Hand-over note after the visit to a lathe builder who leases twin-spindle turning machines to contract shops. Operators change often and the machines are worked hard.

They need a pneumatic turn-over hand: a three-jaw gripper on a rotary table that can also reach forward. Two stand in each lathe and pass a half-finished part from one spindle to the other. 200 hands a year.

- Part: steel, 50 mm diameter, 50 mm long, 0.77 kg, held by a turned spigot 23 to 25 mm in diameter and 12 mm long. All surfaces are oily.
- Pull the part from an open chuck against 20 N of drag. Press it home with 70 N.
- Gripper axis 91.5 mm above the ledge, crossing the swing axis. Fingertips at least 150 mm from the swing axis when advanced; stroke at least 35 mm.
- Swing at 90 deg/s, slide at 150 mm/s. Swing ends adjustable, up to 170 degrees apart.
- Advanced and on its stop, the hand must not yield to 12 N sideways at the fingertips.
- The turntable must survive 370 N down, 200 N up or 200 N sideways from handling.
- Without tubes: 180 mm high at most. Empty and drawn in, nothing that turns beyond 160 mm radius. 5 kg at most.
- Part within 0.5 mm of the spindle axis, also after a hand is exchanged. The jaws' clock position must repeat, as the opposite hand's fingers pass between them.
- One hand-over every two minutes, two shifts, five years, in coolant and chips. Greasing no oftener than every two months.

The ledge has two M8 threads 84 mm apart, with the swing axis midway. On a parallel line 47.5 mm behind are two M6 threads, 20 mm to one side of the axis and 120 mm to the other. The table's air connections and swing adjustment must be reached from one end.

The lathe supplies valves, air at 0.5 MPa (0.7 if the regulator fails), 6 and 4 mm tubes from the roof, and 24 V inputs for the ends of swing and slide. Its grip line keeps its pressure in a stop.

Middle price class; downtime costs them more than the hand. We have sawing, turning, milling, grinding, a press brake, welding and printing, with suppliers for castings, profiles, laser work, gears, mouldings, heat treatment and coatings.

## Design

**What the hand has to resist**

The part weighs 7.6 N, which is little. The other loads set the sizes. Twelve newtons at the advanced fingertips, which I expect about 170 mm out, ask for about 2 N m of swing torque. The 70 N push sizes the slide, and the 20 N of chuck drag sizes the grip, because oily steel gives a friction of perhaps 0.1.

**Fitting three movements under 91.5 mm**

The slide could carry the turntable, or the turntable the slide. The turntable needs 57 mm up to its disc and the gripper has a radius of 27.5 mm. A 36 mm slide underneath would put the gripper's axis at 120 mm or higher. So the table is bolted to the ledge and the slide rides on it.

The slide is a cylinder with two guide rods, 78 mm high on edge. Centred at the gripper's height it would dip below the disc. I raise its axis to 123 mm, set it 26.5 mm aside, and let an adapter bring the gripper back to the swing axis. The cylinder lies behind that axis and partly balances the gripper in front.

**Swing**

One 21 mm piston gives 173 N at 0.5 MPa, and on a 9 mm pitch radius 1.6 N m, which is too little. Two pistons on opposite sides of the pinion give 3.1 N m, about 2.7 after friction, and their tooth forces form a couple instead of pushing the pinion sideways. The bores stand 33 mm apart. That leaves 12 mm between them for the 8.6 mm holes of the M8 ledge bolts, with 1.7 mm of wall on each side.

The pinion has module 1 and 18 teeth, so it needs no profile shift, and the even number lets both racks be alike. A swing of 190 degrees takes 29.8 mm of rack. One piston's 173 N on 12 mm of tooth width bends the teeth at about 46 MPa. The pinion is case-hardened 16MnCr5, the racks are 42CrMo4 with hardened teeth, and acetal rings keep the racks off the bores.

A 30 x 42 mm ball bearing under the disc carries the load, and a 12 mm one steadies the pinion's foot 33.5 mm below. With 200 N sideways at the disc's top, 17.5 mm above the large bearing, they see about 300 and 105 N, against 2.9 and 1 kN static. A screwed retainer clamps the large bearing's outer ring, so lifting loads have a path too.

The stops are two M10 hydraulic absorbers with 6 mm of stroke. I estimate the loaded arm at 0.03 kg m². At twice its mean speed it brings 0.15 J, and 300 N of air thrust over 6 mm adds 1.8 J. Each absorber takes 3.9 J. Both screw into the same end cap as the ports, since the racks move in opposite directions. Air for the far ends runs through two passages in the body and crosses over inside the other cap.

**Slide and bracket**

A 16 mm piston would push with 100 N, about 67 after seal friction. That is below the target, so the bore is 20 mm: 157 N, about 105 usable. The gripper lies 41 mm off the slide's axis, so 70 N of push tilts the hand with 2.9 N m. Two hardened 12 mm rods take this in four lined bushes spread over 59.5 mm. The weight of the advanced hand and its part adds about 3.5 N m. At a friction of 0.1 the two together cost another 30 N or so, and about 75 N remain. The moving hand with its part, about 2 kg, brings 0.023 J at 150 mm/s, so 3 mm of rubber at each end is enough for that. The air presses it with up to 1.9 MPa as well, so its life has to be tested.

The bracket is one piece of 4.76 mm steel plate, laser-cut and bent once. A welded angle would add a seam and its distortion. Dowels locate both of the bracket's joints; of each pair, one sits in a hole and the other in a slot.

**Grip**

A wedge hub on a 32 mm piston draws three jaws inward. At 30 degrees, 7 mm of piston travel gives 4 mm per jaw, and the fingers close from about 28.4 to 20.3 mm. At 20 degrees they would stop at 23.3 mm and miss the smallest spigot. The piston pulls with 346 N, ideally 200 N a jaw. I count on half, because the guides rub under the finger's overhang: 3 x 100 N x 0.1 = 30 N against slipping. A 25 mm piston would give only 16 N. When the hand pushes, the part's shoulder rests on the fingertips, so the push does not depend on friction.

The wedge does not lock itself. I accept that because the lathe keeps pressure on the grip line. Jaws and hub are case-hardened and ground. A grease pocket lies under each jaw, since the guides are open to coolant.

A round shank behind the gripper is clamped in the slit adapter. A 2 mm pin in the slit fixes the jaws' clock position.

**Making 200 a year**

The table and slide bodies are sawn from aluminium profiles that already have the switch grooves; one press run lasts for years. Only the ends, bores, seats and holes are machined. The sliding bores are cut over size for a hard coat. Caps, end plate, adapter and fingers are milled, and round pieces are turned. No moulding or casting tool pays at this number. Bearings, bushes, absorbers, seals, switches and fittings are bought.

**Air, leads and assembly**

The table has its speed controllers on the port cap, the slide on its free side. The slide's tubes are fixed to the roof above the swing axis, so they mainly twist. Four magnetic switches sit in the profiles' grooves, and a clip relieves the slide's leads.

After the small bearing the racks go in, each with its trailing seal only; the leading seal is fitted where it emerges at the far end, so none crosses the pinion's window. Gauges hold both racks while the pinion is lowered with its hub and bearing. Retainer, disc and caps follow. The table is bolted to the ledge against a squaring bar, then come bracket, cylinder, adapter and gripper. One clamp screw releases the gripper for service.

**Against the brief**

The model below does not yet have the changes asked for under side push, part position, clock position and pressure, and all hold up its release.

- Part and spigot: met. At 25 mm the open fingers clear it by about 1.7 mm a side.
- Chuck drag: 30 N calculated against 20; to be tested with oily parts.
- Push: about 75 N calculated against 70; to be tested. The friction is a guess, so if less than 70 N arrives, the bore must grow.
- Axis height and crossing: met, 91.5 mm nominal.
- Reach and stroke: met, 171.5 mm and 40 mm.
- Speeds: set by throttles; to be tested.
- Swing ends: met, up to 190 degrees.
- Side push: missed in the direction away from the stop. The stop takes one piston's thrust, so the other alone holds the pinion within its tooth play: 1.6 N m / 0.1715 m, or about 9 N. At 12 N the fingertips yield by about 2 mm, until both pistons hold. The pinion must grow to 26 teeth, for 173 N x 13 mm / 0.1715 m is 13 N, which leaves little to spare and has to be tested; the table then gets wider, longer and heavier, the squaring bar behind it narrower, and the mass has to be worked out again.
- Handling loads on the turntable: met. The sideways case is worked out above, and 370 N down is about half of what the large bearing takes axially, which for so thin a series is a quarter of its static rating. The 200 N up are less, and the retainer takes them.
- Height: met, 163 mm. Swing radius: met, 144 mm at the guide rods' ends.
- Mass: met in the model, estimated at 3.7 to 4.2 kg; open for the larger table.
- Part within 0.5 mm: to be tested. Bush play alone allows about 0.15 mm at the fingertips, and half a degree of error in the bracket's bend moves the gripper nearly 0.4 mm vertically. This is the weakest point, and each bracket needs gauging. Together the two would make 0.55 mm, so the bracket's drawing must hold the bend to within a quarter of a degree, which the model does not state yet, and a bracket outside that is corrected, which brings them to 0.35 mm. The play of the table's bearings has still to be added. Sideways the 8.6 mm holes leave the table another 0.3 mm either way on its M8 bolts, so each hand must be lined up with the spindle before they are tightened.
- Clock position: fixed by pin and dowels; repeatability to be tested. Missed for a pair, though: turned to face each other, two hands as drawn both have a finger straight down, and the fingers meet. One hand needs its shank pin 60 degrees further round.
- Access from one end: met, ports and absorbers are all on the port cap.
- Ledge threads: met, M8 holes 84 mm apart about the swing axis, M6 holes 47.5 mm behind it at 20 and 120 mm.
- Pressure of 0.7 MPa: just missed. The absorber then holds about 422 N against its rated 420, so a failed regulator must not go unnoticed. The absorbers must be of a type rated for at least 485 N, both pistons' thrust without friction, which may need a larger thread in the port cap.
- Five years in coolant and chips, about 600,000 hand-overs, and greasing every three months: to be tested. The open jaw guides are the likely limit; the guide bushes have no wipers, and must get them if chips wear them.
- Price: not costed.

design.py (build123d, millimetres) builds the pieces and their assembly, and ends with product, the parts list, where each made piece names the folder of its shop programs. Its other words: bodies: what moves as one, the first standing still; joins: how the copies of a body hold; joints: a tree, each at 0 in the pose drawn; after: joints that move first; flexible: thin and springy; stops: copies that meet at the end of a range; loops: pins that close a linkage; couples: gears, screws, belts and cables; followers: pushed along until they touch; cables: drawn only; order: each copy with the way it comes from, and how far; show: about six seconds of the product at work; stands: false if it is held, hung or bolted down; mounted: what a wall, door or bench holds; along: threaded on before the wire is fixed; hosted: borne by the machine named in part_of; part_of: the larger machine; yearly: how many are made in a year; spec: the ratings, loads, sizes and flows of such a product; drives: what moves each axis; tools: tool points with their payload. Part 1 of 3:

FILE: design.py
"""Pneumatic turn-over hand of a twin-spindle lathe: rotary table, guided cylinder and three-jaw gripper."""
import math
from typing import NamedTuple

from build123d import *


UP, DOWN, RIGHT, LEFT, BACK, FRONT = (0, 0, 1), (0, 0, -1), (1, 0, 0), (-1, 0, 0), (0, 1, 0), (0, -1, 0)
ON_BASE = (Align.CENTER, Align.CENTER, Align.MIN)
BREAK, LEAD = 0.3, 0.5  # broken edges; lead-in of bores and shaft ends
PITCH = {2: 0.4, 4: 0.7, 5: 0.8, 6: 1, 8: 1.25, 10: 1.5}  # ISO metric coarse
G18, G18_PITCH = 9.728, 0.907  # ISO 228 G1/8
DRILL_POINT, JIG_POINT = 140, 118
SEAL_LEAD, SEAL_LEAD_ANGLE = 0.5, 60  # the cone on which an O-ring enters its bore


class Holes(NamedTuple):
    """Like holes in one face: drilled, reamed or tapped to d for depth, with a counterbore (d, depth) or a countersink (d)."""
    kind: str
    d: float
    depth: float
    facing: tuple
    points: list
    through: bool = False
    flat: bool = False
    counterbore: tuple = None
    sink: float = None
    sink_angle: float = 90
    fine: float = None
    jig: bool = False

    @property
    def pitch(self):
        return self.fine or PITCH[self.d]

    @property
    def drill_d(self):
        under = self.pitch if self.kind == "tap" else 0.5 if self.d > 13 else 0.2
        return self.d if self.kind == "drill" else round(self.d - under + 0.001, 1)

    @property
    def drill_depth(self):
        spare = 0 if self.through or self.jig or self.kind == "drill" else 1.5 * self.pitch + 0.2 if self.kind == "tap" else 0.6
        return self.depth + spare

    @property
    def point(self):
        return 0 if self.flat else self.drill_d / 2 / math.tan(math.radians((JIG_POINT if self.jig else DRILL_POINT) / 2))

    @property
    def mouth(self):
        top = self.counterbore[0] if self.counterbore else self.d
        return self.sink if self.sink is not None else top + 2 * BREAK if top > 2.5 else 0


class DowelSlot(NamedTuple):
    """The seat of a pair's second dowel: a slot that points at the first one's hole, so that it holds the angle and leaves their distance free."""
    hole: Holes
    at: tuple
    width: float
    length: float

    @property
    def plane(self):
        return Plane(self.at, x_dir=Vector(self.hole.points[0]) - Vector(self.at), z_dir=self.hole.facing)


class Groove(NamedTuple):
    """A turned groove: diameter at its floor, where it starts along the axis, and its width."""
    d: float
    z: float
    width: float

    @property
    def middle(self):
        return self.z + self.width / 2


class Balls(NamedTuple):
    """The balls of a bearing: their circle, size and number; inner and outer are the diameters of the rings beside them."""
    circle: float
    d: float
    count: int

    @property
    def inner(self):
        return self.circle - 0.6 * self.d

    @property
    def outer(self):
        return self.circle + 0.6 * self.d


def polar(radius, angle, z=0):
    return radius * math.cos(math.radians(angle)), radius * math.sin(math.radians(angle)), z


def ring_of(radius, count, z, start=0):
    return [polar(radius, start + 360 * k / count, z) for k in range(count)]


def both(size):
    return -size, size


def seal_lead(d, z, lead=SEAL_LEAD):
    """The two corners of the cone that leads a seal into a bore d, which starts at z."""
    return (d + 2 * lead, z), (d, z + lead / math.tan(math.radians(SEAL_LEAD_ANGLE / 2)))


SWING = 6.5
SWING_RANGE, SWING_MIDDLE = 190, 90
SWING_SET = 0, 90  # where the lathe has the stops: facing the spindle, and facing the other hand

# Rotary table; its axis is z, and heights count from its underside
BOLT_REACH = 8.5  # how far the four bolts go into the lathe's ledge
TABLE_L, TABLE_W, TABLE_H, CAP_T = 127, 70, 40, 12
BODY_END = TABLE_L / 2 - CAP_T
BORE_D, BORE_Y, BORE_Z, CORED_BORE = 21, 16.5, 18, 19
SWITCH_GROOVE_D, SWITCH_GROOVE_W, SWITCH_GROOVE_IN = 4.25, 3.05, 2.55  # C-slot for 4 mm round switches
SWITCH_ZS = BORE_Z + 6, BORE_Z - 6
SWITCH_Y = TABLE_W / 2 - SWITCH_GROOVE_IN
LINE_Z, LINE_DEPTH = 16, 0.5  # fine line of the profile between the grooves
DUCT_D, DUCT_Y, DUCT_Z = 3.5, 27, 29.5  # air ducts along the body
MOUNT_X = 42
CAP_SCREWS = [(y, z) for half, z in ((11.5, 35), (28.5, 4.5)) for y in both(half)]
FOOT_RECESS_D, FOOT_RECESS_H, FOOT_BORE_D = 22, 2, 18.5  # locating recess 22 H9
SMALL_BEARING, SMALL_BEARING_Z, SMALL_SEAT_D, SMALL_SEAT_LEAD = (12, 21, 5), 3.5, 20.99, 0.2  # 6801-2RS, its outer ring pressed
LARGE_BEARING, LARGE_BEARING_Z = (30, 42, 7), 36  # 6806-2RS
SMALL_BALLS, LARGE_BALLS = Balls(16.5, 2.4, 12), Balls(36, 3, 22)
BEARING_SEAL_Z, BEARING_SEAL_T = 0.4, 0.6
NIP = 0.15  # each ring of the large bearing stands this far out of its seat, so that disc and retainer clamp it
LARGE_BEARING_TOP = LARGE_BEARING_Z + LARGE_BEARING[2]
PINION_ROOM_D, PINION_ROOM_Z, HUB_ROOM_D, HUB_ROOM_Z = 21.5, 9, 38.5, 30.5
RETAINER_D, RETAINER_TOP, RETAINER_SCREW_R = 67, 46.5, 27.5
BODY_BORES = [Holes("ream", BORE_D, BODY_END, (side, 0, 0), [(side * BODY_END, y, BORE_Z) for y in both(BORE_Y)], through=True, sink=BORE_D + 2 * SEAL_LEAD, sink_angle=SEAL_LEAD_ANGLE)
              for side in both(1)]
BODY_MOUNTS = Holes("drill", 8.6, TABLE_H, UP, [(x, 0, TABLE_H) for x in both(MOUNT_X)], through=True, counterbore=(14, 8.5))
BODY_FOOT_THREADS = Holes("tap", 10, 13, DOWN, [(x, 0, 0) for x in both(MOUNT_X)])
BODY_TOP_THREADS = Holes("tap", 6, 6.5, UP, [(x, y, TABLE_H) for x in both(MOUNT_X) for y in both(18.5)])
BODY_DOWEL = Holes("ream", 4, 4.5, UP, [polar(39, 45, TABLE_H)])
BODY_RETAINER_THREADS = Holes("tap", 4, 7, UP, ring_of(RETAINER_SCREW_R, 4, TABLE_H, 45))
BODY_CAP_THREADS = [Holes("tap", 5, 10.5, (side, 0, 0), [(side * BODY_END, y, z) for y, z in CAP_SCREWS]) for side in both(1)]

# End caps; x runs across the table, y up, z out from the body
CAP_CORNER, CAP_GROOVE_W, NOTCH_W, NOTCH_FLOOR = 1, 5, 9.5, 7
GASKET_T, GASKET_POCKET, GASKET_PLAY = 2, 1.55, 0.15  # squeezed 0.45, and 0.2 with the thinnest sheet in the deepest pocket
GASKET_D, GASKET_EAR_D, GASKET_NECK_R, GASKET_BORE = 26, 7.5, 3, 22
GASKET_DUCT_D = 4.5  # wider than the duct, for the squeezed rubber bulges into it
STOP_Y, PORT_Y, PORT_Z = 14.5, 27, 32
LINK_W, LINK_DEPTH, LINK_L = 3.5, 3.1, 7  # channel from each port to the bore beside it
CAP_HOLES = Holes("drill", 5.5, CAP_T, DOWN, [(y, z, 0) for y, z in CAP_SCREWS], through=True)
CAP_PORTS = Holes("tap", G18, 6.3, UP, [(y, PORT_Z, CAP_T) for y in both(PORT_Y)], flat=True, fine=G18_PITCH)  # G1/8
CAP_PORT_DUCTS = Holes("drill", 3, 5, DOWN, [(y, DUCT_Z, 0) for y in both(DUCT_Y)], sink=0)
CAP_STOP_THREADS = Holes("tap", 10, CAP_T, UP, [(y, BORE_Z, CAP_T) for y in both(STOP_Y)], through=True, fine=1)

# In the end cap each duct reaches the far bore by a slanted riser and a cross hole from the floor of a switch groove; balls close both
CROSS_Z, CROSS_PLUG, RISER_PLUG, PLUG_PRESS = 5, 5, 4, 0.03
CROSS_D, CROSS_L, RISER_D, RISER_L, RISER_SLANT, RISER_FOOT_X = CROSS_PLUG - 0.2, 38, RISER_PLUG - 0.2, 30, 10, 20  # no drill cuts deeper than 8 diameters
CROSS_MOUTH_X, CROSS_MOUTH_Y, RISER_CLEAR = 9.3, 4.2, 0.4
DUCT_MOUTHS = Holes("drill", DUCT_D, CROSS_Z + 1.5, DOWN, CAP_PORT_DUCTS.points, sink=0)
CROSS_MOUTHS = Holes("drill", 5, CROSS_Z + 1.5, DOWN, [(-side * CROSS_MOUTH_X, BORE_Z + side * CROSS_MOUTH_Y, 0) for side in both(1)], sink=0)
CROSS_HOLES = [Holes("drill", CROSS_D, CAP_GROOVE_W / 2 + CROSS_L, (side, 0, 0), [(side * SWITCH_Y, z, CROSS_Z)], sink=0, jig=True) for side, z in zip(both(1), SWITCH_ZS[::-1])]
RISERS = [Holes("drill", RISER_D, RISER_CLEAR + RISER_L, polar(1, angle), [tuple(Vector(x, y, CROSS_Z) + polar(RISER_CLEAR, angle))], sink=0, jig=True)
          for x, y, angle in ((-DUCT_Y, TABLE_H, 90 + RISER_SLANT), (RISER_FOOT_X, 0, -90 - RISER_SLANT))]
CROSS_PLUG_DEPTH, RISER_PLUG_DEPTH = (CAP_GROOVE_W + CROSS_PLUG) / 2, RISER_CLEAR + RISER_PLUG / 2 + 0.1
CROSS_SEATS = [h._replace(kind="ream", d=CROSS_PLUG - PLUG_PRESS, depth=CROSS_PLUG_DEPTH + 1.5) for h in CROSS_HOLES]
RISER_SEATS = [h._replace(kind="ream", d=RISER_PLUG - PLUG_PRESS, depth=RISER_PLUG_DEPTH + 1.5) for h in RISERS]

# Racks and pinion
MODULE, TEETH, PRESSURE_ANGLE, BACKLASH = 1, 18, 20, 0.06
PITCH_R = MODULE * TEETH / 2
RACK_PER_DEGREE = math.radians(PITCH_R)
RACK_L, RACK_D, RACK_FLAT_L, RACK_GAPS = 71, 20.8, 46, 13
RACK_PITCH_Y = BORE_Y - PITCH_R
RACK_OUTSIDE = [(RACK_D, -RACK_L / 2, LEAD), (RACK_D, RACK_L / 2, LEAD)]
WEAR_GROOVES = [Groove(18, z - 2, 4) for z in both(26.5)]
RACK_SEAL_GROOVES = [Groove(16.6, z - 1.575, 3.15) for z in both(31.9)]
RACK_MAGNET, MAGNET_PLAY, RACK_MAGNET_Z, RACK_MAGNET_PITCH = (6, 3), 0.2, 9.3, 7  # one with north outward, one with south: between them the field runs along the switch grooves
RACK_POCKETS = Holes("drill", RACK_MAGNET[0] + MAGNET_PLAY, 3.6, FRONT, [(0, -RACK_D / 2, RACK_MAGNET_Z + z) for z in both(RACK_MAGNET_PITCH / 2)], flat=True, sink=0)
RACK_SET_HOLE = Holes("drill", 2.5, 3, UP, [(0, -5, RACK_L / 2)], jig=True)  # takes the pin of the gauge that holds the rack square and timed while the pinion goes in
THROUGH_BORE, TEETH_Z, HUB_Z, PINION_TOP, PINION_SEAT = 9, 9.5, 31, 46, 15
PINION_JOURNAL, PINION_END = SMALL_BEARING[0] - 0.01, PINION_SEAT + 0.03  # the journal, g6, slides in the small bearing
PINION_SHOULDER_Z = SMALL_BEARING_Z + SMALL_BEARING[2] + 0.3  # clear of the small bearing: the large one alone locates the pinion
PINION_OUTSIDE = [(PINION_JOURNAL, SMALL_BEARING_Z, BREAK), (PINION_JOURNAL, PINION_SHOULDER_Z), (14, PINION_SHOULDER_Z), (14, TEETH_Z), (2 * (PITCH_R + MODULE), TEETH_Z, LEAD),
                  (2 * (PITCH_R + MODULE), HUB_Z, BREAK), (PINION_END, HUB_Z), (PINION_END, PINION_TOP, LEAD)]
PINION_INSIDE = [(THROUGH_BORE, SMALL_BEARING_Z), (THROUGH_BORE, PINION_TOP)]
KEY_W, KEY_L, KEY_Z, KEY_FLOOR = 3, 10, 37.5, PINION_SEAT / 2 - 1.8  # DIN 6885 A
KEYWAY_W, KEYWAY_TOP = KEY_W + 0.02, PINION_SEAT / 2 + 1.4
HUB_D, HUB_SCREW_R, HUB_JOURNAL, HUB_TOP = 33.5, 11.25, LARGE_BEARING[0] - 0.02, LARGE_BEARING_TOP - NIP  # the pinion's press swells the journal by 0.01
HUB_OUTSIDE = [(HUB_D, HUB_Z, BREAK), (HUB_D, LARGE_BEARING_Z), (HUB_JOURNAL, LARGE_BEARING_Z), (HUB_JOURNAL, HUB_TOP, LEAD)]
HUB_INSIDE = [(PINION_SEAT, HUB_Z, LEAD), (PINION_SEAT, HUB_TOP, BREAK)]
HUB_THREADS = Holes("tap", 4, HUB_TOP - HUB_Z, UP, ring_of(HUB_SCREW_R, 6, HUB_TOP, 30), through=True)
HUB_DOWEL = Holes("ream", 2.98, 5, UP, [(-HUB_SCREW_R, 0, HUB_TOP)])

# Retainer and graduated disc
RETAINER_Z = TABLE_H + NIP
RETAINER_H = RETAINER_TOP - RETAINER_Z
RETAINER_OUTSIDE = [(RETAINER_D, RETAINER_Z, BREAK), (RETAINER_D, RETAINER_TOP, BREAK)]
RETAINER_INSIDE = [(LARGE_BEARING[1] + 0.02, RETAINER_Z, LEAD), (LARGE_BEARING[1] + 0.02, LARGE_BEARING_TOP), (HUB_ROOM_D, LARGE_BEARING_TOP), (HUB_ROOM_D, RETAINER_TOP, BREAK)]
RETAINER_HOLES = Holes("drill", 4.5, RETAINER_H, UP, ring_of(RETAINER_SCREW_R, 4, RETAINER_TOP, 45), through=True, sink=9.2)
DISC_D, DISC_Z, DISC_TOP, DISC_RECESS_D, DISC_RECESS_Z, DISC_THREAD_R = 65, 47, 57, 32, 52.5, 24  # recess 32 H9, eight M6 on 48
DISC_OUTSIDE = [(HUB_D, LARGE_BEARING_TOP, 0.2), (HUB_D, DISC_Z), (DISC_D, DISC_Z, 0.2), (DISC_D, DISC_TOP, LEAD)]
DISC_INSIDE = [(PINION_END + 0.03, LARGE_BEARING_TOP, LEAD), (PINION_END + 0.03, PINION_TOP + 0.3), (THROUGH_BORE, PINION_TOP + 0.3), (THROUGH_BORE, DISC_RECESS_Z),
               (DISC_RECESS_D, DISC_RECESS_Z), (DISC_RECESS_D, DISC_TOP, LEAD)]
DISC_THREADS = Holes("tap", 6, DISC_TOP - DISC_Z, UP, ring_of(DISC_THREAD_R, 8, DISC_TOP), through=True)
DISC_SCREW_HOLES = Holes("drill", 4.5, DISC_RECESS_Z - LARGE_BEARING_TOP, UP, ring_of(HUB_SCREW_R, 6, DISC_RECESS_Z, 30), through=True, counterbore=(7.5, 4.4), sink=0)
DISC_HUB_DOWEL = Holes("ream", 3.02, 3.4, DOWN, [(-HUB_SCREW_R, 0, LARGE_BEARING_TOP)])
DISC_DOWELS = Holes("ream", 3.98, 5.5, UP, [polar(23, 90 + angle, DISC_TOP) for angle in both(67.5)])
TICK_STEP, TICK_LONG_STEP, TICK_H, TICK_LONG_H, TICK_D, TICK_DEPTH, INDEX_D = 5, 45, 3, 4.5, 0.794, 0.15, 1.191
TICK_FINE_STEP, TICK_FINE_SPAN, TICK_FINE_H = 2, 10, 2  # beside each long tick; single degrees are too close for the cutter

# Shock absorbers, which are the swing's stops. The loaded arm, 0.03 kg m2 at twice its mean speed, brings 0.15 J, and the air up to 2.5 J over their stroke
STOP_D, STOP_L, STOP_STROKE, STOP_SOCKET, STOP_SOCKET_DEPTH = 10, 40, 6, 4, 3  # for a 4 mm key, ISO 2936
STOP_OUTSIDE = [(STOP_D, 0, 0.7), (STOP_D, STOP_L, 0.7)]
PLUNGER_D, PLUNGER_L = 3, 2 * STOP_STROKE
PLUNGER_BORE = Holes("drill", PLUNGER_D + 0.04, PLUNGER_L, DOWN, [(0, 0, 0)], flat=True, sink=0)
LOCK_NUT_ACROSS, LOCK_NUT_T = 13, 4  # its ring spanner, 20 across, passes the speed controller
SEAL_WASHER = STOP_D, 14, 1.5
PER_MM = 360 / CAP_STOP_THREADS.pitch  # degrees that an absorber turns
STOP_TRAVEL = RACK_PER_DEGREE * SWING_RANGE / 2  # each takes up to half of the swing
STOP_OUT = [RACK_PER_DEGREE * abs(angle - SWING_MIDDLE) for angle in SWING_SET]  # how far each is backed out from there

# Base bar behind the table
BAR_L, BAR_W, BAR_H, BAR_X = 200, 25, 10, 50
BAR_HOLES = Holes("drill", 6.6, BAR_H, UP, [(x, 0, BAR_H) for x in both(70)], through=True, counterbore=(11, 6.5))

# The arm; places are given square to the table, with the hand along -y
SHEET, BEND_R = 4.76, 5  # 4.76 mm plate
SLIDE_X, SLIDE_Y, SLIDE_Z = 26.5, 35, 123
SLIDE_W, SLIDE_H, SLIDE_L, STROKE = 36, 78, 80, 40
UPRIGHT_X = SLIDE_X + SLIDE_W / 2
FOOT_END, FOOT_FRONT, FOOT_BACK, FOOT_CORNER = -33, -12, 30, 2
UPRIGHT_HALF, UPRIGHT_BACK, UPRIGHT_CORNER, UPRIGHT_HEEL = 40, 120, 5, 10
UPRIGHT_LOW, UPRIGHT_TOP = SLIDE_Z - UPRIGHT_HALF, SLIDE_Z + UPRIGHT_HALF
BEND_X, BEND_Z = UPRIGHT_X - BEND_R, DISC_TOP + SHEET + BEND_R
FOOT_OUTLINE = [(BEND_X, FOOT_BACK), (FOOT_END + FOOT_CORNER, FOOT_BACK), (FOOT_END, FOOT_BACK - FOOT_CORNER), (FOOT_END, FOOT_FRONT + FOOT_CORNER),
                (FOOT_END + FOOT_CORNER, FOOT_FRONT), (BEND_X, FOOT_FRONT)]
UPRIGHT_OUTLINE = [(FOOT_FRONT, BEND_Z), (FOOT_FRONT, UPRIGHT_TOP - UPRIGHT_CORNER), (FOOT_FRONT + UPRIGHT_CORNER, UPRIGHT_TOP), (UPRIGHT_BACK - UPRIGHT_CORNER, UPRIGHT_TOP),
                   (UPRIGHT_BACK, UPRIGHT_TOP - UPRIGHT_CORNER), (UPRIGHT_BACK, UPRIGHT_LOW + UPRIGHT_HEEL), (UPRIGHT_BACK - UPRIGHT_HEEL, UPRIGHT_LOW),
                   (FOOT_BACK + UPRIGHT_CORNER, UPRIGHT_LOW), (FOOT_BACK, UPRIGHT_LOW - UPRIGHT_CORNER), (FOOT_BACK, BEND_Z)]
SLIDE_SCREWS = [(y, z) for y in (7, 67) for z in both(33)]
UPRIGHT_SCREW_L = 16  # two diameters of thread in the aluminium
SLIDE_PINS = [(7, -22), (67, 22)]
FOOT_HOLES = Holes("drill", 7, SHEET, UP, [polar(DISC_THREAD_R, a, DISC_TOP + SHEET) for a in (0, 45, 135, 180)], through=True, sink=0)
FOOT_DOWEL = Holes("ream", 4.02, SHEET, DOWN, DISC_DOWELS.points[:1], through=True)
FOOT_SLOT = DowelSlot(FOOT_DOWEL, DISC_DOWELS.points[1], 4.04, 5)
UPRIGHT_HOLES = Holes("drill", 5.8, SHEET, RIGHT, [(UPRIGHT_X + SHEET, SLIDE_Y + y, SLIDE_Z + z) for y, z in SLIDE_SCREWS], through=True, sink=0)
UPRIGHT_PINS = [(UPRIGHT_X, SLIDE_Y + y, SLIDE_Z + z) for y, z in SLIDE_PINS]
UPRIGHT_DOWEL = Holes("ream", 3.02, 2.9, LEFT, UPRIGHT_PINS[:1], flat=True)
UPRIGHT_SLOT = DowelSlot(UPRIGHT_DOWEL, UPRIGHT_PINS[1], 3.04, 4)

# Guided cylinder; y runs back from the body's front face
SLIDE_CORNER, SLIDE_GROOVE_Z, GUIDE_Z, GUIDE_D, CORED_GUIDE = 1, 20, 23.5, 12, 13
SLIDE_RECESS_W, SLIDE_RECESS = 17, 2  # along the top and the bottom of the profile
CYLINDER_D, CYLINDER_DEPTH, ROD_D = 20, 76, 10
CLIP_BORE_D, CLIP_BORE_DEPTH, SLIDE_CLIP_GROOVE = 24, 5.5, Groove(25.2, 1.8, 1.3)  # DIN 472
COVER_SEAT_D, COVER_SEAT_DEPTH, CYLINDER_LEAD = 21, 18.5, 0.4  # the bore is stepped, so that no seal touches the circlip's groove or the front port
BUSH, BUSH_YS = (GUIDE_D, 14, 15), (0.5, 45)
BUSH_SPAN = BUSH_YS[1] + BUSH[2]
SLIDE_PORT_YS, SLIDE_PORT_Z = (17, 72), 4
SLIDE_BORE = Holes("ream", CYLINDER_D, CYLINDER_DEPTH - 0.6, FRONT, [(0, 0, 0)], flat=True, sink=0)
SLIDE_BUSH_SEATS = Holes("ream", BUSH[1], BUSH_SPAN + 1, FRONT, [(0, 0, z) for z in both(GUIDE_Z)], through=True, sink=BUSH[1] + 2 * LEAD)
SLIDE_BUSH_WAYS = Holes("drill", BUSH[1] + 0.5, SLIDE_L - BUSH_SPAN - 0.5, BACK, [(0, SLIDE_L, z) for z in both(GUIDE_Z)])  # the rear bushes drop through these to their seats
SLIDE_THREADS = Holes("tap", 5, 11.5, RIGHT, [(SLIDE_W / 2, y, z) for y, z in SLIDE_SCREWS])
SLIDE_DOWELS = Holes("ream", 2.98, 5.5, RIGHT, [(SLIDE_W / 2, y, z) for y, z in SLIDE_PINS])
SLIDE_PORTS = Holes("tap", G18, 5.1, LEFT, [(-SLIDE_W / 2, y, SLIDE_PORT_Z) for y in SLIDE_PORT_YS], flat=True, fine=G18_PITCH)  # G1/8
SLIDE_ORIFICES = Holes("drill", 2.5, 11, LEFT, SLIDE_PORTS.points)
BUMPER_D, BUMPER_T, ROD_BUMPER_D, ROD_BUMPER_BORE = 9, 3, 16, 11  # 60 Shore A, one at each end of the stroke
ROD_COVER_Y = SLIDE_CLIP_GROOVE.z + SLIDE_CLIP_GROOVE.width
ROD_COVER_RIM, ROD_COVER_T, ROD_COVER_L, ROD_COVER_NOSE = CLIP_BORE_DEPTH - ROD_COVER_Y, 9.5, 12.9, 17
ROD_COVER_OUTSIDE = [(CLIP_BORE_D - 0.05, 0, 0.2), (CLIP_BORE_D - 0.05, ROD_COVER_RIM), (COVER_SEAT_D - 0.05, ROD_COVER_RIM), (COVER_SEAT_D - 0.05, ROD_COVER_T, BREAK),
                     (ROD_COVER_NOSE, ROD_COVER_T), (ROD_COVER_NOSE, ROD_COVER_L, BREAK)]
ROD_COVER_INSIDE = [(ROD_D, 0), (ROD_D, ROD_COVER_L, LEAD)]
ROD_COVER_GROOVE, ROD_SEAL_GROOVE, WIPER_GROOVE = Groove(18.6, 5.5, 2), Groove(12.6, 5.2, 2), Groove(14, 1.2, 2.65)
WIPER_MOUTH = Holes("drill", 12, WIPER_GROOVE.middle, DOWN, [(0, 0, 0)], flat=True, sink=0)
PISTON_Y = ROD_COVER_Y + ROD_COVER_L + BUMPER_T + STROKE
PISTON_HEAD, PISTON_L, RING_MAGNET = 9, CYLINDER_DEPTH - PISTON_Y - BUMPER_T, (10, 18, 5)
PISTON_OUTSIDE = [(CYLINDER_D - 0.2, 0, BREAK), (CYLINDER_D - 0.2, PISTON_HEAD, BREAK), (RING_MAGNET[0] - MAGNET_PLAY, PISTON_HEAD), (RING_MAGNET[0] - MAGNET_PLAY, PISTON_L, BREAK)]
PISTON_GROOVE, PISTON_WEAR_GROOVE = Groove(16.5, 1.3, 2.65), Groove(17, 5.2, 2.5)
PISTON_THREAD = Holes("tap", 6, 9.5, DOWN, [(0, 0, 0)])
PLATE_W, PLATE_H, PLATE_T, PLATE_GAP, PLATE_RECESS, PLATE_WEB = 30, 72, 10, 3, 1.5, 4.7
PLATE_Y = SLIDE_Y - PLATE_GAP - PLATE_T
PLATE_THREAD_X, PLATE_THREAD_Z, PLATE_DOWEL_Z = 9.5, 31, -20.5
PLATE_THREADS = Holes("tap", 5, PLATE_T, FRONT, [(x, 0, z) for x in both(PLATE_THREAD_X) for z in both(PLATE_THREAD_Z)], through=True)
PLATE_GUIDE_HOLES = Holes("drill", 8.5, PLATE_T, FRONT, SLIDE_BUSH_SEATS.points, through=True, counterbore=(14.5, PLATE_T - PLATE_WEB), sink=0)
PLATE_ROD_HOLE = Holes("drill", 5.5, PLATE_T, FRONT, [(0, 0, 0)], through=True, counterbore=(10.5, PLATE_T - PLATE_WEB))
PLATE_DOWELS = Holes("ream", 2.98, 6, FRONT, [(x, 0, PLATE_DOWEL_Z) for x in both(PLATE_THREAD_X)])
PLATE_RECESSES = [(GUIDE_D + 0.03, -GUIDE_Z), (ROD_D + 0.1, 0), (GUIDE_D + 0.03, GUIDE_Z)]
ROD_Y = -PLATE_GAP - PLATE_RECESS
ROD_L, ROD_STUD_L, GUIDE_L = PISTON_Y - ROD_Y, 8, 110
ROD_FLATS, ROD_FLATS_L = 8, 6  # a spanner holds the rod here against its piston and its bolt; they stay outside the wiper
GUIDE_FLATS, GUIDE_FLATS_L = 10, 4.5  # the same at the rear of each guide rod; they stay behind the bushes
ROD_OUTSIDE = [(ROD_D - 0.04, 0, LEAD), (ROD_D - 0.04, ROD_L, BREAK), (PISTON_THREAD.d, ROD_L), (PISTON_THREAD.d, ROD_L + ROD_STUD_L, 0.7)]
ROD_RELIEF = Groove(4.6, ROD_L, 2)
ROD_THREAD = Holes("tap", 5, 10.5, DOWN, [(0, 0, 0)])
GUIDE_OUTSIDE = [(GUIDE_D, 0, BREAK), (GUIDE_D, GUIDE_L, LEAD)]
GUIDE_THREAD = Holes("tap", 8, 15, DOWN, [(0, 0, 0)])

# Adapter; its origin is on the hand's axis, at its front face
HAND_Y, HAND_Z = -57, 91.5
ADAPTER_LEFT, ADAPTER_RIGHT, ADAPTER_LOW, ADAPTER_TOP, ADAPTER_T = -13, 42, -9.5, 15.5, 24
ADAPTER_Y = PLATE_Y - ADAPTER_T
SHANK_D, SLIT_W, SLIT_CHAMFER, CLAMP_Y, CLAMP_Z = 14, 2.1, 0.7, 13, 11.2
ADAPTER_BORE = Holes("ream", SHANK_D, ADAPTER_T, FRONT, [(0, 0, 0)], through=True, sink=SHANK_D + 2 * LEAD)
ADAPTER_HOLES = Holes("drill", 5.5, ADAPTER_T, FRONT, [(SLIDE_X + x, 0, SLIDE_Z - PLATE_THREAD_Z - HAND_Z) for x in both(PLATE_THREAD_X)], through=True, counterbore=(9.5, 7))
ADAPTER_DOWELS = Holes("ream", 3.02, ADAPTER_T, FRONT, [(SLIDE_X + x, 0, SLIDE_Z + z - HAND_Z) for x, _, z in PLATE_DOWELS.points], through=True, counterbore=(5.5, 16))
CLAMP_HOLE = Holes("drill", 5.5, -ADAPTER_LEFT, LEFT, [(ADAPTER_LEFT, CLAMP_Y, CLAMP_Z)], flat=True)
CLAMP_THREAD = Holes("tap", 5, 8.5 - ADAPTER_LEFT, LEFT, CLAMP_HOLE.points, sink=0)

# Gripper; z runs forward from its rear face, and the first jaw lies along x. Cylinder, rod bore and guides are hard-anodised, and their sizes hold with the coat on
GRIPPER_D, GRIPPER_L, GRIPPER_FACE_D, GRIPPER_BEVEL, GRIPPER_CLOCK = 55, 41, 48.6, 2, 30
JAW_ANGLES, GRIPPER_SCREW_R = (0, 120, 240), 22.5
REAR_MOUTH_D, REAR_MOUTH_Z, GRIPPER_CLIP_GROOVE = 35, 3.6, Groove(37, 1.6, 1.6)  # DIN 472
GRIPPER_BORE, REAR_SEAT_D, REAR_SEAT_Z = 32, 34, 7.2  # the cover's seal clears the circlip's groove
GRIP_PISTON_T, GRIP_STROKE, HUB_ROD_D, CAVITY_Z = 7, 7, 12, 25.4
GRIP_PISTON_Z = REAR_SEAT_Z + GRIP_STROKE
WALL_Z = GRIP_PISTON_Z + GRIP_PISTON_T
LID_D, LID_RECESS_D, LID_T, LID_SCREW_R, LID_NOTCH_R = 31.2, 31.8, 1.52, 12, 8
LID_Z = GRIPPER_L - LID_T
GRIPPER_OUTSIDE = [(GRIPPER_D, 0, BREAK), (GRIPPER_D, GRIPPER_L - GRIPPER_BEVEL), (GRIPPER_FACE_D, GRIPPER_L)]
GRIPPER_INSIDE = [(REAR_MOUTH_D, 0, LEAD), *seal_lead(REAR_SEAT_D, REAR_MOUTH_Z), (REAR_SEAT_D, REAR_SEAT_Z), *seal_lead(GRIPPER_BORE, REAR_SEAT_Z), (GRIPPER_BORE, WALL_Z),
                  (HUB_ROD_D, WALL_Z, BREAK), (HUB_ROD_D, LID_Z), (LID_RECESS_D, LID_Z), (LID_RECESS_D, GRIPPER_L)]
HUB_SEAL_GROOVE = Groove(14.6, 22.3, 2)
TEE_W, TEE_Z, TEE_TOP, NECK_W, TEE_SIDE_PLAY, GUIDE_PLAY, LOBE_R = 14, 30, 38, 8, 0.4, 0.06, 7.9
GREASE_POCKETS = Holes("drill", 6, 0.5, UP, ring_of(21.5, len(JAW_ANGLES), TEE_Z), flat=True, sink=0)  # in the guides' floors, always under the jaws
GRIPPER_MOUNTS = Holes("drill", 4.5, GRIPPER_L, UP, ring_of(GRIPPER_SCREW_R, 3, GRIPPER_L, 60), through=True, counterbore=(8, 5.5), sink=0)
GRIPPER_LID_THREADS = Holes("tap", 2, 4.5, UP, ring_of(LID_SCREW_R, 3, LID_Z, 60))
GRIPPER_DOWEL = Holes("ream", 3.02, 4.6, DOWN, [(GRIPPER_SCREW_R, 0, 0)])
PORT_ANGLE, PORT_ZS, PORT_FACE_R, PORT_FACE_D = 76, (WALL_Z - 0.8, REAR_SEAT_Z + 0.9), 26.5, 9.6
GRIPPER_PORTS = Holes("tap", 5, 5.2, polar(1, PORT_ANGLE), [polar(GRIPPER_D / 2, PORT_ANGLE, z) for z in PORT_ZS], counterbore=(PORT_FACE_D, GRIPPER_D / 2 - PORT_FACE_R), sink=0)  # M5
GRIPPER_ORIFICES = Holes("drill", 1.5, 11.8, GRIPPER_PORTS.facing, GRIPPER_PORTS.points)

# Flange behind the gripper; z runs back from the gripper's rear face
FLANGE_T, FLANGE_PILOT, NECK_D = 6, 1.3, 18
FLANGE_NECK_Z, FLANGE_END = ADAPTER_Y - HAND_Y, PLATE_Y - 1 - HAND_Y
FLANGE_OUTSIDE = [(REAR_MOUTH_D - 0.04, -FLANGE_PILOT, BREAK), (REAR_MOUTH_D - 0.04, 0), (GRIPPER_D, 0, BREAK), (GRIPPER_D, FLANGE_T, LEAD), (NECK_D, FLANGE_T, 2), (NECK_D, FLANGE_NECK_Z, BREAK),
                  (SHANK_D - 0.02, FLANGE_NECK_Z), (SHANK_D - 0.02, FLANGE_END, 1)]
FLANGE_THREADS = Holes("tap", 4, FLANGE_T, DOWN, ring_of(GRIPPER_SCREW_R, 3, 0, 60), through=True)
FLANGE_DOWEL = Holes("ream", 2.98, FLANGE_T, DOWN, GRIPPER_DOWEL.points, through=True)
SHANK_PIN = Holes("ream", 1.98, 4, polar(1, GRIPPER_CLOCK - 90), [polar(SHANK_D / 2, GRIPPER_CLOCK - 90, FLANGE_NECK_Z + 6)], jig=True)  # its pin stands in the adapter's slit and clocks the jaws

# Gripper piston and rear cover
REAR_COVER_Z = GRIPPER_CLIP_GROOVE.z + GRIPPER_CLIP_GROOVE.width
REAR_COVER_OUTSIDE = [(REAR_MOUTH_D - 0.05, 0), *seal_lead(REAR_SEAT_D - 0.05, REAR_MOUTH_Z - REAR_COVER_Z - 0.05), (REAR_SEAT_D - 0.05, REAR_SEAT_Z - REAR_COVER_Z, 0.2)]
REAR_COVER_GROOVE = Groove(31.6, 1.3, 2)
GRIP_BOSS_D, GRIP_BOSS, GRIP_RECESS, GRIP_BOLT_SEAT, GRIP_PIN_R = 18, 1, 0.8, 3.4, 4.1
GRIP_PISTON_OUTSIDE = [(GRIP_BOSS_D, 0), (GRIP_BOSS_D, GRIP_BOSS), (GRIPPER_BORE - 0.1, GRIP_BOSS, BREAK), (GRIPPER_BORE - 0.1, GRIP_PISTON_T - GRIP_BOSS, BREAK),
                       (GRIP_BOSS_D, GRIP_PISTON_T - GRIP_BOSS), (GRIP_BOSS_D, GRIP_PISTON_T)]
GRIP_PISTON_INSIDE = [(9, 0, BREAK), (9, GRIP_BOLT_SEAT), (4.3, GRIP_BOLT_SEAT), (4.3, GRIP_PISTON_T - GRIP_RECESS), (HUB_ROD_D, GRIP_PISTON_T - GRIP_RECESS), (HUB_ROD_D, GRIP_PISTON_T, BREAK)]
GRIP_PISTON_GROOVE = Groove(28.5, (GRIP_PISTON_T - 2.65) / 2, 2.65)
GRIP_PISTON_PIN = Holes("drill", 1.5, 1.5, UP, [(-GRIP_PIN_R, 0, GRIP_PISTON_T - GRIP_RECESS)])

# Wedge, drawn with the jaws open; depths are measured inward, square to the jaw's sloping face
WEDGE_ANGLE, JAW_INNER, JAW_OUTER, JAW_TOP, HOOK_TOP, HOOK_TIP = 30, 12.5, 29, 44, 36.5, 7
WEDGE_SLOPE, WEDGE_COS = math.tan(math.radians(WEDGE_ANGLE)), math.cos(math.radians(WEDGE_ANGLE))
JAW_STROKE = GRIP_STROKE * WEDGE_SLOPE
HOOK_GROOVE, HOOK_DEPTH, HOOK_NECK, HOOK_ROOT, WEDGE_PLAY = 2.6, 5, 4.3, 2.5, 0.1
SLOT_NECK, SLOT_W, SLOT_H = HOOK_NECK + 0.4, NECK_W + 0.3, HOOK_DEPTH - HOOK_GROOVE + 2 * WEDGE_PLAY
WEDGE_PLANE = Plane((JAW_INNER, 0, HOOK_TOP), x_dir=(0, 1, 0), z_dir=(-WEDGE_SLOPE, 0, 1))
WEDGE_Z, WEDGE_TOP, WEDGE_LOBE_W, WEDGE_CORNER = CAVITY_Z + 0.3 + GRIP_STROKE, LID_Z - 0.28, 13.6, 2
WEDGE_ROD_Z = WALL_Z - GRIP_RECESS
WEDGE_THREAD = Holes("tap", 4, 7.5, DOWN, [(0, 0, WEDGE_ROD_Z)])
WEDGE_PIN = Holes("drill", GRIP_PISTON_PIN.d, 3, DOWN, [(-GRIP_PIN_R, 0, WEDGE_ROD_Z)])


def ramp(z, depth=0):
    """Radius of the jaw's sloping face at height z, or of a face that lies depth inside it."""
    return JAW_INNER + (HOOK_TOP - z) * WEDGE_SLOPE - depth / WEDGE_COS


WEDGE_OUTSIDE = [(HUB_ROD_D - 0.04, WEDGE_ROD_Z, BREAK), (HUB_ROD_D - 0.04, WEDGE_Z), (2 * ramp(WEDGE_Z + 1, 0.15), WEDGE_Z), (2 * ramp(WEDGE_Z + 1, 0.15), WEDGE_Z + 1), (2 * ramp(WEDGE_TOP, 0.15), WEDGE_TOP)]
JAW_BOTTOM = TEE_Z + GUIDE_PLAY / 2
JAW_SIDE = [(JAW_OUTER, JAW_BOTTOM), (JAW_OUTER, JAW_TOP), (JAW_INNER, JAW_TOP), (JAW_INNER, HOOK_TOP), (HOOK_TIP, HOOK_TOP),
            (HOOK_TIP, HOOK_TOP - (HOOK_TIP - ramp(HOOK_TOP, HOOK_DEPTH)) / WEDGE_SLOPE), (ramp(JAW_BOTTOM, HOOK_DEPTH), JAW_BOTTOM)]
FINGER_SCREW_RS, JAW_KEY_R, JAW_KEY = (16, 25), 20.5, (2, 6)
JAW_KEY_SEAT_L, TENON_W = JAW_KEY[1] + 0.1, NECK_W - GUIDE_PLAY
JAW_THREADS = Holes("tap", 4, 5.7, UP, [(r, 0, JAW_TOP) for r in FINGER_SCREW_RS])

# Finger; x is the radius from the hand's axis with the jaws open, z runs from its root
FINGER_W, FINGER_L, FINGER_INNER, FINGER_OUTER, FINGER_STEP = 12, 33, 14.2, 30, 18
FINGER_SADDLE, FINGER_KEYWAY, FINGER_SEAT, FINGER_BEVEL, FINGER_EDGE = 2.5, 3.7, 8, 4.5, 0.8
FINGER_KEYWAY_W = JAW_KEY[0] + 0.02
FINGER_RIDGE = FINGER_INNER - FINGER_W / 2 * math.tan(math.radians(30))
FINGER_PLAN = [(FINGER_OUTER, -FINGER_W / 2), (FINGER_OUTER, FINGER_W / 2), (FINGER_INNER, FINGER_W / 2), (FINGER_RIDGE, 0), (FINGER_INNER, -FINGER_W / 2)]
FINGER_HOLES = Holes("drill", 4.5, FINGER_L, UP, [(r, 0, FINGER_L) for r in FINGER_SCREW_RS], through=True, counterbore=(7.6, FINGER_L - FINGER_SEAT), sink=8.6)
LID_HOLES = Holes("drill", 2.2, LID_T, UP, ring_of(LID_SCREW_R, 3, LID_T, 60), through=True, sink=4)

# Fittings and switches
PORT_STUD, PORT_SEAL, ELBOW_SEAL, ELBOW_H, ELBOW_L = 4.5, (10, 13, 1), (5.1, 8, 0.5), 7, 13.5
THROTTLE_TUBE_Z, THROTTLE_TUBE_L, INLINE_L = 17, 18, 18
SWITCH_L, SWITCH_LAMP_X, CORE_D = 28, -1.3, 1.3  # a switch senses in its middle, along its groove
SWITCH_PAST = 1.2  # a table switch lies so far past the magnets' end place: 5 mT at its stop, 3 mT 12 degrees before it, under 2 mT from 17 degrees on
SWITCH_XS = [RACK_MAGNET_Z + (angle - SWING_MIDDLE) * RACK_PER_DEGREE + past for angle, past in zip(SWING_SET, both(SWITCH_PAST))]
SLIDE_SWITCH_YS = [PISTON_Y + PISTON_HEAD + RING_MAGNET[2] / 2 - out for out in (STROKE, 0)]  # over the magnet at each end
P_CLIP_D, P_CLIP_W, P_CLIP_T, P_CLIP_GAP, P_CLIP_BEND, P_CLIP_HOLE, P_CLIP_SCREW_X, P_CLIP_END = 3, 10, 1.2, 0.2, 1, 4.4, 9.5, 14.5
P_CLIP_THREAD = Holes("tap", 4, 8, BACK, [(12.5, SLIDE_L, 7)])  # relieves the leads of the slide's switches


# ---------------------------------------------------------------- features

def chamfered(corners, inside=False):
    """The (radius, z) points of a turned outline given as (diameter, z[, chamfer]) from its low end to its high end."""
    points = [Vector(c[0] / 2, c[1]) for c in corners]
    face = Vector(1 if inside else -1, 0)
    near = [points[0] + face, *points, points[-1] + face]
    out = []
    for before, here, after, corner in zip(near, near[1:], near[2:], corners):
        out += [here + (other - here).normalized() * corner[2] for other in (before, after)] if len(corner) > 2 else [here]
    return [(p.X, p.Y) for p in out]


def section(points):
    """A half section about z through (radius, z) points."""
    with BuildSketch(Plane.XZ) as sketch:
        with BuildLine():
            Polyline(*points, close=True)
        make_face()
    return sketch.sketch


def turned(outside, inside=None):
    core = chamfered(inside, True) if inside else [(0, outside[0][1]), (0, outside[-1][1])]
    return section(chamfered(outside) + core[::-1])


def cut_grooves(grooves, surface_d):
    """Grooves cut from the surface of that diameter, outside or inside."""
    for groove in grooves:
        floor, clear = groove.d / 2, surface_d / 2 + math.copysign(0.1, surface_d - groove.d)
        revolve(section([(floor, groove.z), (clear, groove.z), (clear, groove.z + groove.width), (floor, groove.z + groove.width)]), Axis.Z, mode=Mode.SUBTRACT)


def hole_shape(holes):
    r, pilot, mouth = holes.d / 2, holes.drill_d / 2, holes.mouth / 2
    top = holes.counterbore[0] / 2 if holes.counterbore else r
    points = [(0, 0)] + ([(mouth, 0), (top, (top - mouth) / math.tan(math.radians(holes.sink_angle / 2)))] if mouth else [(top, 0)])
    if holes.counterbore:
        points += [(top, -holes.counterbore[1]), (r, -holes.counterbore[1])]
    points.append((r, -holes.depth))
    if holes.drill_depth > holes.depth:
        points += [(pilot, -holes.depth), (pilot, -holes.drill_depth)]
    with BuildPart() as shape:
        revolve(section(points + [(0, -holes.drill_depth - (0 if holes.through else holes.point))]), Axis.Z)
    return shape.part


def mouths(holes, below=0):
    """Places at the holes' mouths, or so far below them, with z pointing out."""
    return [Plane(Vector(p) - Vector(holes.facing) * below, z_dir=holes.facing).location for p in holes.points]


def seats(holes):
    return mouths(holes, holes.counterbore[1])


def drill(*sets):
    for holes in sets:
        shape = hole_shape(holes)
        with Locations(*mouths(holes)):
            add(shape, mode=Mode.SUBTRACT)


def switch_groove(x, y, side):
    """The C-slot at (x, y) of a profile, open toward side along x."""
    with Locations((x, y)):
        Circle(SWITCH_GROOVE_D / 2, mode=Mode.SUBTRACT)
    with Locations((x + side * SWITCH_GROOVE_IN, y)):
        Rectangle(2 * SWITCH_GROOVE_IN, SWITCH_GROOVE_W, mode=Mode.SUBTRACT)


# ---------------------------------------------------------------- rotary table

def table_profile():
    with BuildSketch() as profile:
        Rectangle(TABLE_W, TABLE_H, align=(Align.CENTER, Align.MIN))
        chamfer(profile.vertices(), LEAD)
        for side in both(1):
            for z in SWITCH_ZS:
                switch_groove(side * SWITCH_Y, z, side)
            with Locations((side * TABLE_W / 2, LINE_Z)):
                RegularPolygon(LINE_DEPTH, 4, mode=Mode.SUBTRACT)
            with Locations((side * BORE_Y, BORE_Z)):
                Circle(CORED_BORE / 2, mode=Mode.SUBTRACT)
            with Locations((side * DUCT_Y, DUCT_Z)):
                Circle(DUCT_D / 2, mode=Mode.SUBTRACT)
    return profile.sketch


def make_table_body():
    with BuildPart() as body:
        extrude(Plane.YZ * table_profile(), BODY_END, both=True)
        drill(*BODY_BORES)
        stack = [(FOOT_RECESS_D, 0, BREAK), (FOOT_RECESS_D, FOOT_RECESS_H), (FOOT_BORE_D, FOOT_RECESS_H), (FOOT_BORE_D, SMALL_BEARING_Z), (SMALL_SEAT_D, SMALL_BEARING_Z),
                 (SMALL_SEAT_D, PINION_ROOM_Z, SMALL_SEAT_LEAD), (PINION_ROOM_D, PINION_ROOM_Z), (PINION_ROOM_D, HUB_ROOM_Z), (HUB_ROOM_D, HUB_ROOM_Z), (HUB_ROOM_D, LARGE_BEARING_Z),
                 (LARGE_BEARING[1], LARGE_BEARING_Z), (LARGE_BEARING[1], TABLE_H, LEAD)]
        revolve(section([(0, 0), *chamfered(stack, True), (0, TABLE_H)]), Axis.Z, mode=Mode.SUBTRACT)
        drill(BODY_MOUNTS, BODY_FOOT_THREADS, BODY_TOP_THREADS, BODY_DOWEL, BODY_RETAINER_THREADS, *BODY_CAP_THREADS)
    return body.part


def cap_outline():
    with BuildSketch() as outline:
        Rectangle(TABLE_W, TABLE_H, align=(Align.CENTER, Align.MIN))
        chamfer(outline.vertices(), CAP_CORNER)
        with Locations(*[(x, z) for x in both(TABLE_W / 2) for z in SWITCH_ZS]):
            SlotCenterToCenter(2 * SWITCH_GROOVE_IN, CAP_GROOVE_W, mode=Mode.SUBTRACT)
    return outline.sketch


def gasket_outline(side=1, play=0):
    """Round one bore and its duct, with the bore's centre at the origin."""
    with BuildSketch() as outline:
        Circle(GASKET_D / 2 + play)
        with Locations((side * (DUCT_Y - BORE_Y), DUCT_Z - BORE_Z)):
            Circle(GASKET_EAR_D / 2 + play)
        necks = [v for v in outline.vertices() if abs(Vector(v).length - GASKET_D / 2 - play) < 1e-6 and v.Y > 1]
        fillet(necks, GASKET_NECK_R - play)
    return outline.sketch


def notch_edge(z):
    """The cap's edge that the notch of a screw at height z opens to."""
    return TABLE_H if z > BORE_Z else 0


def cap_blank():
    with BuildPart() as cap:
        extrude(cap_outline(), CAP_T)
        chamfer(cap.faces().sort_by(Axis.Z)[-1].edges(), BREAK)
        with BuildSketch(Plane.XY.offset(NOTCH_FLOOR)):
            for y, z in CAP_SCREWS:
                SlotCenterPoint((y, notch_edge(z)), (y, z), NOTCH_W)
        extrude(amount=CAP_T, mode=Mode.SUBTRACT)
        for side in both(1):
            extrude(Pos(side * BORE_Y, BORE_Z) * gasket_outline(side, GASKET_PLAY), GASKET_POCKET, dir=UP, mode=Mode.SUBTRACT)
        drill(CAP_HOLES)
    return cap.part


def link_ends(side):
    duct, bore = Vector(side * DUCT_Y, DUCT_Z), Vector(side * BORE_Y, BORE_Z)
    return duct, duct + (bore - duct).normalized() * LINK_L


def make_port_cap():
    blank = cap_blank()
    with BuildPart() as cap:
        add(blank)
        with BuildSketch():
            for start, end in map(link_ends, both(1)):
                SlotCenterPoint((start + end) / 2, end, LINK_W)
        extrude(amount=LINK_DEPTH, mode=Mode.SUBTRACT)
        drill(CAP_PORTS, CAP_PORT_DUCTS, CAP_STOP_THREADS)
    return cap.part


def make_end_cap():
    blank = cap_blank()
    with BuildPart() as cap:
        add(blank)
        drill(DUCT_MOUTHS, CROSS_MOUTHS, *CROSS_SEATS, *RISER_SEATS, *CROSS_HOLES, *RISERS)
    return cap.part


def make_cap_gasket():
    outline = gasket_outline()
    with BuildPart() as gasket:
        with BuildSketch():
            add(outline)
            Circle(GASKET_BORE / 2, mode=Mode.SUBTRACT)
            with Locations((DUCT_Y - BORE_Y, DUCT_Z - BORE_Z)):
                Circle(GASKET_DUCT_D / 2, mode=Mode.SUBTRACT)
        extrude(amount=GASKET_T / 2, both=True)
    return gasket.part

def make_rack_piston():
    """Along z, with its teeth toward +y."""
    slope = math.tan(math.radians(PRESSURE_ANGLE))
    half_gap, root, tip = (math.pi * MODULE / 2 + BACKLASH) / 2, -1.25 * MODULE, MODULE
    with BuildPart() as rack:
        revolve(turned(RACK_OUTSIDE), Axis.Z)
        cut_grooves(WEAR_GROOVES + RACK_SEAL_GROOVES, RACK_D)
        with BuildSketch(Plane((0, RACK_PITCH_Y, 0), x_dir=UP, z_dir=LEFT)):
            with Locations((0, tip)):
                Rectangle(RACK_FLAT_L, RACK_D, align=(Align.CENTER, Align.MIN))
            with GridLocations(math.pi * MODULE, 0, RACK_GAPS, 1):
                Polygon(*[(side * (half_gap + y * slope), y) for side, y in ((-1, root), (1, root), (1, tip), (-1, tip))], align=None)
        extrude(amount=RACK_D, both=True, mode=Mode.SUBTRACT)
        drill(RACK_POCKETS, RACK_SET_HOLE)
    return rack.part


def tooth_gap():
    """One gap of the involute pinion, about +x."""
    base, root, tip = PITCH_R * math.cos(math.radians(PRESSURE_ANGLE)), PITCH_R - 1.25 * MODULE, PITCH_R + 1.3 * MODULE

    def involute(r):
        angle = math.acos(min(base / r, 1))
        return math.tan(angle) - angle

    def flank(r, side):
        return polar(r, side * math.degrees((math.pi * MODULE / 2 + BACKLASH) / (2 * PITCH_R) + involute(r) - involute(PITCH_R)))[:2]

    radii = [base + (tip - base) * (k / 5) ** 1.5 for k in range(6)]
    with BuildSketch() as gap:
        with BuildLine():
            for side in both(1):
                Spline(*[flank(r, side) for r in radii])
            Polyline(flank(base, -1), flank(root, -1), flank(root, 1), flank(base, 1))
            Line(flank(tip, -1), flank(tip, 1))
        make_face()
    return gap.sketch


def make_pinion():
    gap = tooth_gap()
    with BuildPart() as pinion:
        revolve(turned(PINION_OUTSIDE, PINION_INSIDE), Axis.Z)
        with BuildSketch(Plane.XY.offset(TEETH_Z)):
            with PolarLocations(0, TEETH, 180 / TEETH):
                add(gap)
        extrude(amount=HUB_Z - TEETH_Z, mode=Mode.SUBTRACT)
        with BuildSketch(Plane((KEY_FLOOR, 0, KEY_Z), x_dir=UP, z_dir=RIGHT)):
            SlotOverall(KEY_L, KEY_W)
        extrude(amount=KEY_W, mode=Mode.SUBTRACT)
    return pinion.part


def make_bearing_hub():
    with BuildPart() as hub:
        revolve(turned(HUB_OUTSIDE, HUB_INSIDE), Axis.Z)
        with BuildSketch(Plane.XY.offset(HUB_Z)):
            Rectangle(KEYWAY_TOP, KEYWAY_W, align=(Align.MIN, Align.CENTER))
        extrude(amount=HUB_TOP - HUB_Z, mode=Mode.SUBTRACT)
        drill(HUB_THREADS, HUB_DOWEL)
    return hub.part


def index_marks():
    return ring_of((RETAINER_D + INDEX_D) / 2 - TICK_DEPTH, 2, RETAINER_Z, 90)


def make_bearing_retainer():
    with BuildPart() as retainer:
        revolve(turned(RETAINER_OUTSIDE, RETAINER_INSIDE), Axis.Z)
        drill(RETAINER_HOLES)
        with Locations(*index_marks()):
            Cylinder(INDEX_D / 2, RETAINER_H, align=ON_BASE, mode=Mode.SUBTRACT)
    return retainer.part


def ticks():
    """The scale from one long tick to the next: the places of the ticks of each height."""
    fine = [a for k in range(TICK_FINE_STEP, TICK_FINE_SPAN, TICK_FINE_STEP) for a in (k, TICK_LONG_STEP - k)]
    plain = range(TICK_FINE_SPAN, TICK_LONG_STEP - TICK_FINE_SPAN + 1, TICK_STEP)
    return {height: [polar((DISC_D + TICK_D) / 2 - TICK_DEPTH, a, DISC_Z) for a in sorted(angles)] for height, angles in ((TICK_LONG_H, [0]), (TICK_H, plain), (TICK_FINE_H, fine))}


def make_disc():
    with BuildPart() as disc:
        revolve(turned(DISC_OUTSIDE, DISC_INSIDE), Axis.Z)
        drill(DISC_THREADS, DISC_SCREW_HOLES, DISC_HUB_DOWEL, DISC_DOWELS)
        for height, places in ticks().items():
            with PolarLocations(0, 360 // TICK_LONG_STEP), Locations(*places):
                Cylinder(TICK_D / 2, height, align=ON_BASE, mode=Mode.SUBTRACT)
    return disc.part


def make_base_bar():
    with BuildPart() as bar:
        Box(BAR_L, BAR_W, BAR_H, align=ON_BASE)
        chamfer(bar.faces().sort_by(Axis.Z)[-1].edges(), LEAD)
        drill(BAR_HOLES)
    return bar.part


# ---------------------------------------------------------------- bracket and guided cylinder

def make_bracket():
    with BuildPart() as bracket:
        with BuildSketch(Plane.XY.offset(DISC_TOP)):
            Polygon(*FOOT_OUTLINE, align=None)
        extrude(amount=SHEET)
        with BuildSketch(Plane.XZ.offset(-FOOT_BACK)):
            with Locations((BEND_X, BEND_Z)):
                Circle(BEND_R + SHEET)
                Circle(BEND_R, mode=Mode.SUBTRACT)
                Rectangle(BEND_R + SHEET, BEND_R + SHEET, align=(Align.MIN, Align.MAX), mode=Mode.INTERSECT)
        extrude(amount=FOOT_BACK - FOOT_FRONT)
        with BuildSketch(Plane.YZ.offset(UPRIGHT_X)):
            Polygon(*UPRIGHT_OUTLINE[::-1], align=None)
        extrude(amount=SHEET)
        drill(FOOT_HOLES, FOOT_DOWEL, UPRIGHT_HOLES, UPRIGHT_DOWEL)
        for slot in (FOOT_SLOT, UPRIGHT_SLOT):
            with BuildSketch(slot.plane):
                SlotOverall(slot.length, slot.width)
            extrude(amount=-slot.hole.depth, mode=Mode.SUBTRACT)
            chamfer(bracket.edges(Select.LAST).group_by(Axis(slot.at, slot.hole.facing))[-1], BREAK)
    return bracket.part


def slide_profile():
    with BuildSketch() as profile:
        Rectangle(SLIDE_W, SLIDE_H)
        chamfer(profile.vertices(), SLIDE_CORNER)
        for side in both(1):
            switch_groove(SWITCH_GROOVE_IN - SLIDE_W / 2, side * SLIDE_GROOVE_Z, -1)
            with Locations((0, side * SLIDE_H / 2)):
                RectangleRounded(SLIDE_RECESS_W, 2 * SLIDE_RECESS, SLIDE_CORNER, mode=Mode.SUBTRACT)
            with Locations((0, side * GUIDE_Z)):
                Circle(CORED_GUIDE / 2, mode=Mode.SUBTRACT)
    return profile.sketch


def make_slide_body():
    seat = [(CLIP_BORE_D, 0, LEAD), (CLIP_BORE_D, SLIDE_CLIP_GROOVE.z), (SLIDE_CLIP_GROOVE.d, SLIDE_CLIP_GROOVE.z), (SLIDE_CLIP_GROOVE.d, ROD_COVER_Y), (CLIP_BORE_D, ROD_COVER_Y),
            (CLIP_BORE_D, CLIP_BORE_DEPTH), *seal_lead(COVER_SEAT_D, CLIP_BORE_DEPTH), (COVER_SEAT_D, COVER_SEAT_DEPTH), *seal_lead(CYLINDER_D, COVER_SEAT_DEPTH, CYLINDER_LEAD)]
    with BuildPart() as body:
        extrude(Plane.XZ * slide_profile(), -SLIDE_L)
        chamfer([edge for end in body.faces().filter_by(Plane.XZ) for edge in end.outer_wire().edges()], BREAK)
        drill(SLIDE_BORE, SLIDE_BUSH_SEATS, SLIDE_BUSH_WAYS, SLIDE_THREADS, SLIDE_DOWELS, SLIDE_PORTS, SLIDE_ORIFICES, P_CLIP_THREAD)
        with BuildSketch():
            Polygon((0, 0), *chamfered(seat, True), (0, seat[-1][1]), align=None)
        revolve(axis=Axis.Y, mode=Mode.SUBTRACT)
    return body.part


def make_rod_cover():
    with BuildPart() as cover:
        revolve(turned(ROD_COVER_OUTSIDE, ROD_COVER_INSIDE), Axis.Z)
        cut_grooves([ROD_COVER_GROOVE], COVER_SEAT_D)
        cut_grooves([ROD_SEAL_GROOVE, WIPER_GROOVE], ROD_D)
        drill(WIPER_MOUTH)
    return cover.part


def make_rod_bumper():
    with BuildPart() as bumper:
        with BuildSketch():
            Circle(ROD_BUMPER_D / 2)
            Circle(ROD_BUMPER_BORE / 2, mode=Mode.SUBTRACT)
        extrude(amount=BUMPER_T)
    return bumper.part


def make_bumper():
    with BuildPart() as bumper:
        Cylinder(BUMPER_D / 2, BUMPER_T, align=ON_BASE)
    return bumper.part


def make_slide_piston():
    with BuildPart() as piston:
        revolve(turned(PISTON_OUTSIDE), Axis.Z)
        cut_grooves([PISTON_GROOVE, PISTON_WEAR_GROOVE], CYLINDER_D)
        drill(PISTON_THREAD)
    return piston.part


def flats(d, across, length):
    """What two spanner flats take off a rod that starts at the origin and runs along y; each ends in a ramp, which spares seals and bushes."""
    with BuildSketch() as sides:
        Polygon((across / 2, 0), (d / 2, 0), (d / 2, length + (d - across) / 2), (across / 2, length), align=None)
        mirror(about=Plane.YZ)
    return sides.sketch


def make_piston_rod():
    with BuildPart() as rod:
        revolve(turned(ROD_OUTSIDE), Axis.Z)
        cut_grooves([ROD_RELIEF], PISTON_THREAD.d)
        drill(ROD_THREAD)
        extrude(Plane.XZ * flats(ROD_D, ROD_FLATS, ROD_FLATS_L), ROD_D, both=True, mode=Mode.SUBTRACT)
    return rod.part
